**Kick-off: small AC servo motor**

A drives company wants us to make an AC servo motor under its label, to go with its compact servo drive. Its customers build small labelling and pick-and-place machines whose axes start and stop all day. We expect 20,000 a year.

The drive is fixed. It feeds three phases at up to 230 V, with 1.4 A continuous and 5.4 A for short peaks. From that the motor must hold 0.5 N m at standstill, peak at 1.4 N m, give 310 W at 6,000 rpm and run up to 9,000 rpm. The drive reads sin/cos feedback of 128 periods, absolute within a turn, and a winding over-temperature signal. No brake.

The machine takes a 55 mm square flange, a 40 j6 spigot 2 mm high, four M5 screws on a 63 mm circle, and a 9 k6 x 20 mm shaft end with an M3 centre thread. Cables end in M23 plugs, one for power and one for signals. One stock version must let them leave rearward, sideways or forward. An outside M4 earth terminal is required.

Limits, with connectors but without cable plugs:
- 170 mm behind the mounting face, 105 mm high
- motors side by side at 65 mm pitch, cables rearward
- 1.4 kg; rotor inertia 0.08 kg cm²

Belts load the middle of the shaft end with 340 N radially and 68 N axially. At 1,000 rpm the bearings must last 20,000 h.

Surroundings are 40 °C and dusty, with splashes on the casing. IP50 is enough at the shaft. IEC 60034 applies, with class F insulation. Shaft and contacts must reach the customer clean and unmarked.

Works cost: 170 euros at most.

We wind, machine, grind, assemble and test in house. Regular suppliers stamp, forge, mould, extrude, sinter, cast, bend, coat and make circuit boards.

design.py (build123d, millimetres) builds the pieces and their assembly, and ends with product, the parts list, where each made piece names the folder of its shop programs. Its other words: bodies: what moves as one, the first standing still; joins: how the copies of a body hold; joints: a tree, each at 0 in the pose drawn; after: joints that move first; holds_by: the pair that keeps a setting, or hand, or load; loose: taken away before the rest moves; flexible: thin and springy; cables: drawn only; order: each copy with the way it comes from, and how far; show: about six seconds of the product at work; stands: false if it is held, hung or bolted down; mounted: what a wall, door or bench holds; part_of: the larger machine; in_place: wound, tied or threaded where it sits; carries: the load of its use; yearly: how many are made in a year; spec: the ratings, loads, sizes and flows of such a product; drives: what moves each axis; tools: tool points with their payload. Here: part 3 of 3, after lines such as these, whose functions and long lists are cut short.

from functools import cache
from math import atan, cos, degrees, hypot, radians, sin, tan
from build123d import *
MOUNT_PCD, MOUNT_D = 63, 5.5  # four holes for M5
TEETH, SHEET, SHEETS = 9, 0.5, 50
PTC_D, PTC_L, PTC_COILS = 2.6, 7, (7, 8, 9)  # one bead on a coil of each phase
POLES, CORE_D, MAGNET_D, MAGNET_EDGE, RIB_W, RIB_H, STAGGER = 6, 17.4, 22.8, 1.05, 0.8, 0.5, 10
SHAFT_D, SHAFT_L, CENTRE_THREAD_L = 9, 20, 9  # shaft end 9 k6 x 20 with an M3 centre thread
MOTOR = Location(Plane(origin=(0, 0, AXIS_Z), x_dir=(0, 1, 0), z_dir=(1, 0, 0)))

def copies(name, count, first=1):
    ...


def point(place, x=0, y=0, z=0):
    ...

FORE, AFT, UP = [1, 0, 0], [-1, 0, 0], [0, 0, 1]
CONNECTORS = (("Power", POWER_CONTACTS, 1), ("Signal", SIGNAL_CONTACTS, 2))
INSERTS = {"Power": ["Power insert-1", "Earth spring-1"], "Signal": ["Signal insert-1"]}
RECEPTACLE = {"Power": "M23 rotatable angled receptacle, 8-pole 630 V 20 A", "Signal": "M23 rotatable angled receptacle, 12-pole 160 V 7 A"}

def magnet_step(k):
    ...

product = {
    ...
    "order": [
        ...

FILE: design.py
        {"group": "stator", "steps": [
            {"put": ["@tooth 1"]},
            *[{"put": [f"@tooth {k + 1}"], "from": AFT, "travel": 48} for k in range(1, TEETH)],
            {"put": copies("Thermistor", len(PTC_COILS)), "from": AFT, "travel": 10},
            {"put": ["@board"], "from": AFT, "travel": 8},
            {"put": ["Insulating band-1"], "from": AFT, "travel": 25},
            {"put": ["Potting resin-1"], "in_place": "poured"}]},
        {"group": "rotor", "steps": [
            {"put": ["Shaft-1"]},
            *[{"put": [piece], "from": AFT, "travel": 65} for piece in ("Balance ring-1", "@rotor pack 1", "@rotor pack 2", "Balance ring-2")],
            *[magnet_step(k) for k in range(2 * POLES)],
            {"put": ["Magnet bandage-1"], "in_place": "wound"},
            {"put": ["Front bearing inner-1", "Front bearing outer-1"], "from": FORE, "travel": 40},
            {"put": ["Shaft retaining ring-1"], "from": FORE, "travel": 32}]},
        {"group": "end shield", "steps": [
            {"put": ["Rear housing-1"]},
            {"put": ["Housing seal-1"], "from": FORE, "travel": 10},
            {"put": ["Wave spring-1"], "from": FORE, "travel": 18},
            {"put": ["Shim-1"], "from": FORE, "travel": 15}]},
        {"group": "encoder", "steps": [
            {"put": ["Encoder body-1", "Encoder rotor-1", "Encoder board-1", "Encoder cap-1"]},
            {"put": ["Torque support-1"], "from": FORE, "travel": 14},
            *[{"put": [f"Encoder mount screw-{n}"], "from": [0, 0, side], "travel": 10} for n, side in ((1, -1), (2, 1))]]},
        *[{"group": f"{kind.lower()} swivel", "steps": [
            {"put": [f"{kind} base-1", f"{kind} shell-1", f"{kind} swivel seal-1", f"{kind} bonding spring-1"]},
            {"put": [f"Base seal-{n}"], "from": [0, 0, -1], "travel": 5}]} for kind, _, n in CONNECTORS],
        *[{"group": f"{kind.lower()} insert", "steps": [
            {"put": INSERTS[kind]},
            {"put": contacts, "from": FORE, "travel": 28}]} for kind, contacts, _ in CONNECTORS],
        *[{"group": f"{kind.lower()} harness", "steps": [
            {"put": [f"{kind} hood-1", f"{kind} hood gasket-1"]},
            {"put": [f"@{kind.lower()} insert"], "from": AFT, "travel": 35}]} for kind in RECEPTACLE],
        {"group": "cover", "steps": [{"put": ["Rear cover-1"]}, {"put": ["Cover seal-1"], "from": FORE, "travel": 8}]},
        {"group": "wound housing", "steps": [
            {"put": ["Main housing-1"]},
            {"put": ["Key pin-1"], "from": [0, 1, 0], "travel": 8},
            {"put": ["@stator"], "from": AFT, "travel": 60},
            {"put": ["Dowel-1"], "from": AFT, "travel": 8}]},
        # The rotor stands on its drive end in the press's nest, and the housing is guided down over it. The rear bearing is then pressed
        # by its inner ring, with the nest as the anvil and the housing hanging free, so that no ball carries the force.
        {"put": ["@rotor"]},
        {"put": ["@wound housing"], "from": AFT, "travel": 110},
        {"put": ["Rear bearing inner-1", "Rear bearing outer-1"], "from": AFT, "travel": 20},
        {"put": ["Bore retaining ring-1"], "from": FORE, "travel": 32},
        {"put": ["@end shield"], "from": AFT, "travel": 22},
        {"put": copies("Housing screw", 4), "from": AFT, "travel": 52},
        *[step for kind, _, n in CONNECTORS for step in (
            {"put": [f"@{kind.lower()} swivel"], "from": UP, "travel": 45},
            {"put": copies("Base screw", 4, 4 * n - 3), "from": UP, "travel": 45})],
        *[step for kind, _, n in CONNECTORS for step in (
            {"put": [f"Harness sleeve-{n}"], "from": UP, "travel": 45},
            {"put": [f"@{kind.lower()} harness"], "from": UP, "travel": 35},
            {"put": copies("Hood screw", 2, 2 * n - 1), "from": UP, "travel": 15})],
        {"put": ["Earth lug-1"], "from": AFT, "travel": 36},
        {"put": ["Toothed washer-1"], "from": AFT, "travel": 36},
        {"put": ["Lug screw-1"], "from": AFT, "travel": 42},
        {"put": ["Phase plug-1", "Thermistor plug-1"], "from": AFT, "travel": 48},
        {"put": ["@encoder"], "from": AFT, "travel": 40},
        {"put": ["Encoder screw-1"], "from": AFT, "travel": 46},
        {"put": copies("Support screw", 4), "from": AFT, "travel": 38},
        {"put": ["Encoder plug-1"], "path": [[0, 0, 4.2], [-16, 0, 0]]},
        {"put": ["@cover"], "from": AFT, "travel": 10},
        {"put": copies("Cover screw", 4), "from": AFT, "travel": 14},
        {"put": ["Rating label-1"], "from": [0, 1, 0], "travel": 8},
        {"put": ["Earth stud-1"], "from": UP, "travel": 12},
        *[{"put": [f"{name}-{k}"], "from": UP, "travel": 18} for k in (1, 2) for name in ("Earth washer", "Lock washer", "Earth nut")],
        {"put": ["Connector cap-2"], "from": AFT, "travel": 25},
        {"put": ["Connector cap-1"], "from": AFT, "travel": 25},
        {"put": ["Shaft sleeve-1"], "from": FORE, "travel": 25},
    ],
    "show": [
        {"move": {"power swivel": 100, "signal swivel": 100}, "seconds": 1.2},
        {"move": {"shaft": 90}, "seconds": 0.6},
        {"move": {"shaft": -180}, "seconds": 0.8},
        {"move": {"shaft": 1440}, "seconds": 2.4},
        {"move": {"power swivel": 0, "signal swivel": 0}, "seconds": 1.2},
    ],
    "stands": False, "mounted": ["Main housing-1"], "part_of": "machine or robot axis",
    "spec": {"grams": 1200, "size": [None, None, 94.5], "volts": 230, "watts": 310, "ip": 50,  # at the shaft, which has no lip seal; the casing and the connectors are sealed throughout
             "mates": [["Main housing-1", f"PCD {MOUNT_PCD}"]],
             "loads": [{"joint": "shaft", "newton_metres": 1.4}, {"on": "Shaft-1", "newtons": 340, "way": [0, 0, -1], "at": point(MOTOR, z=SHAFT_L / 2)}]},
}
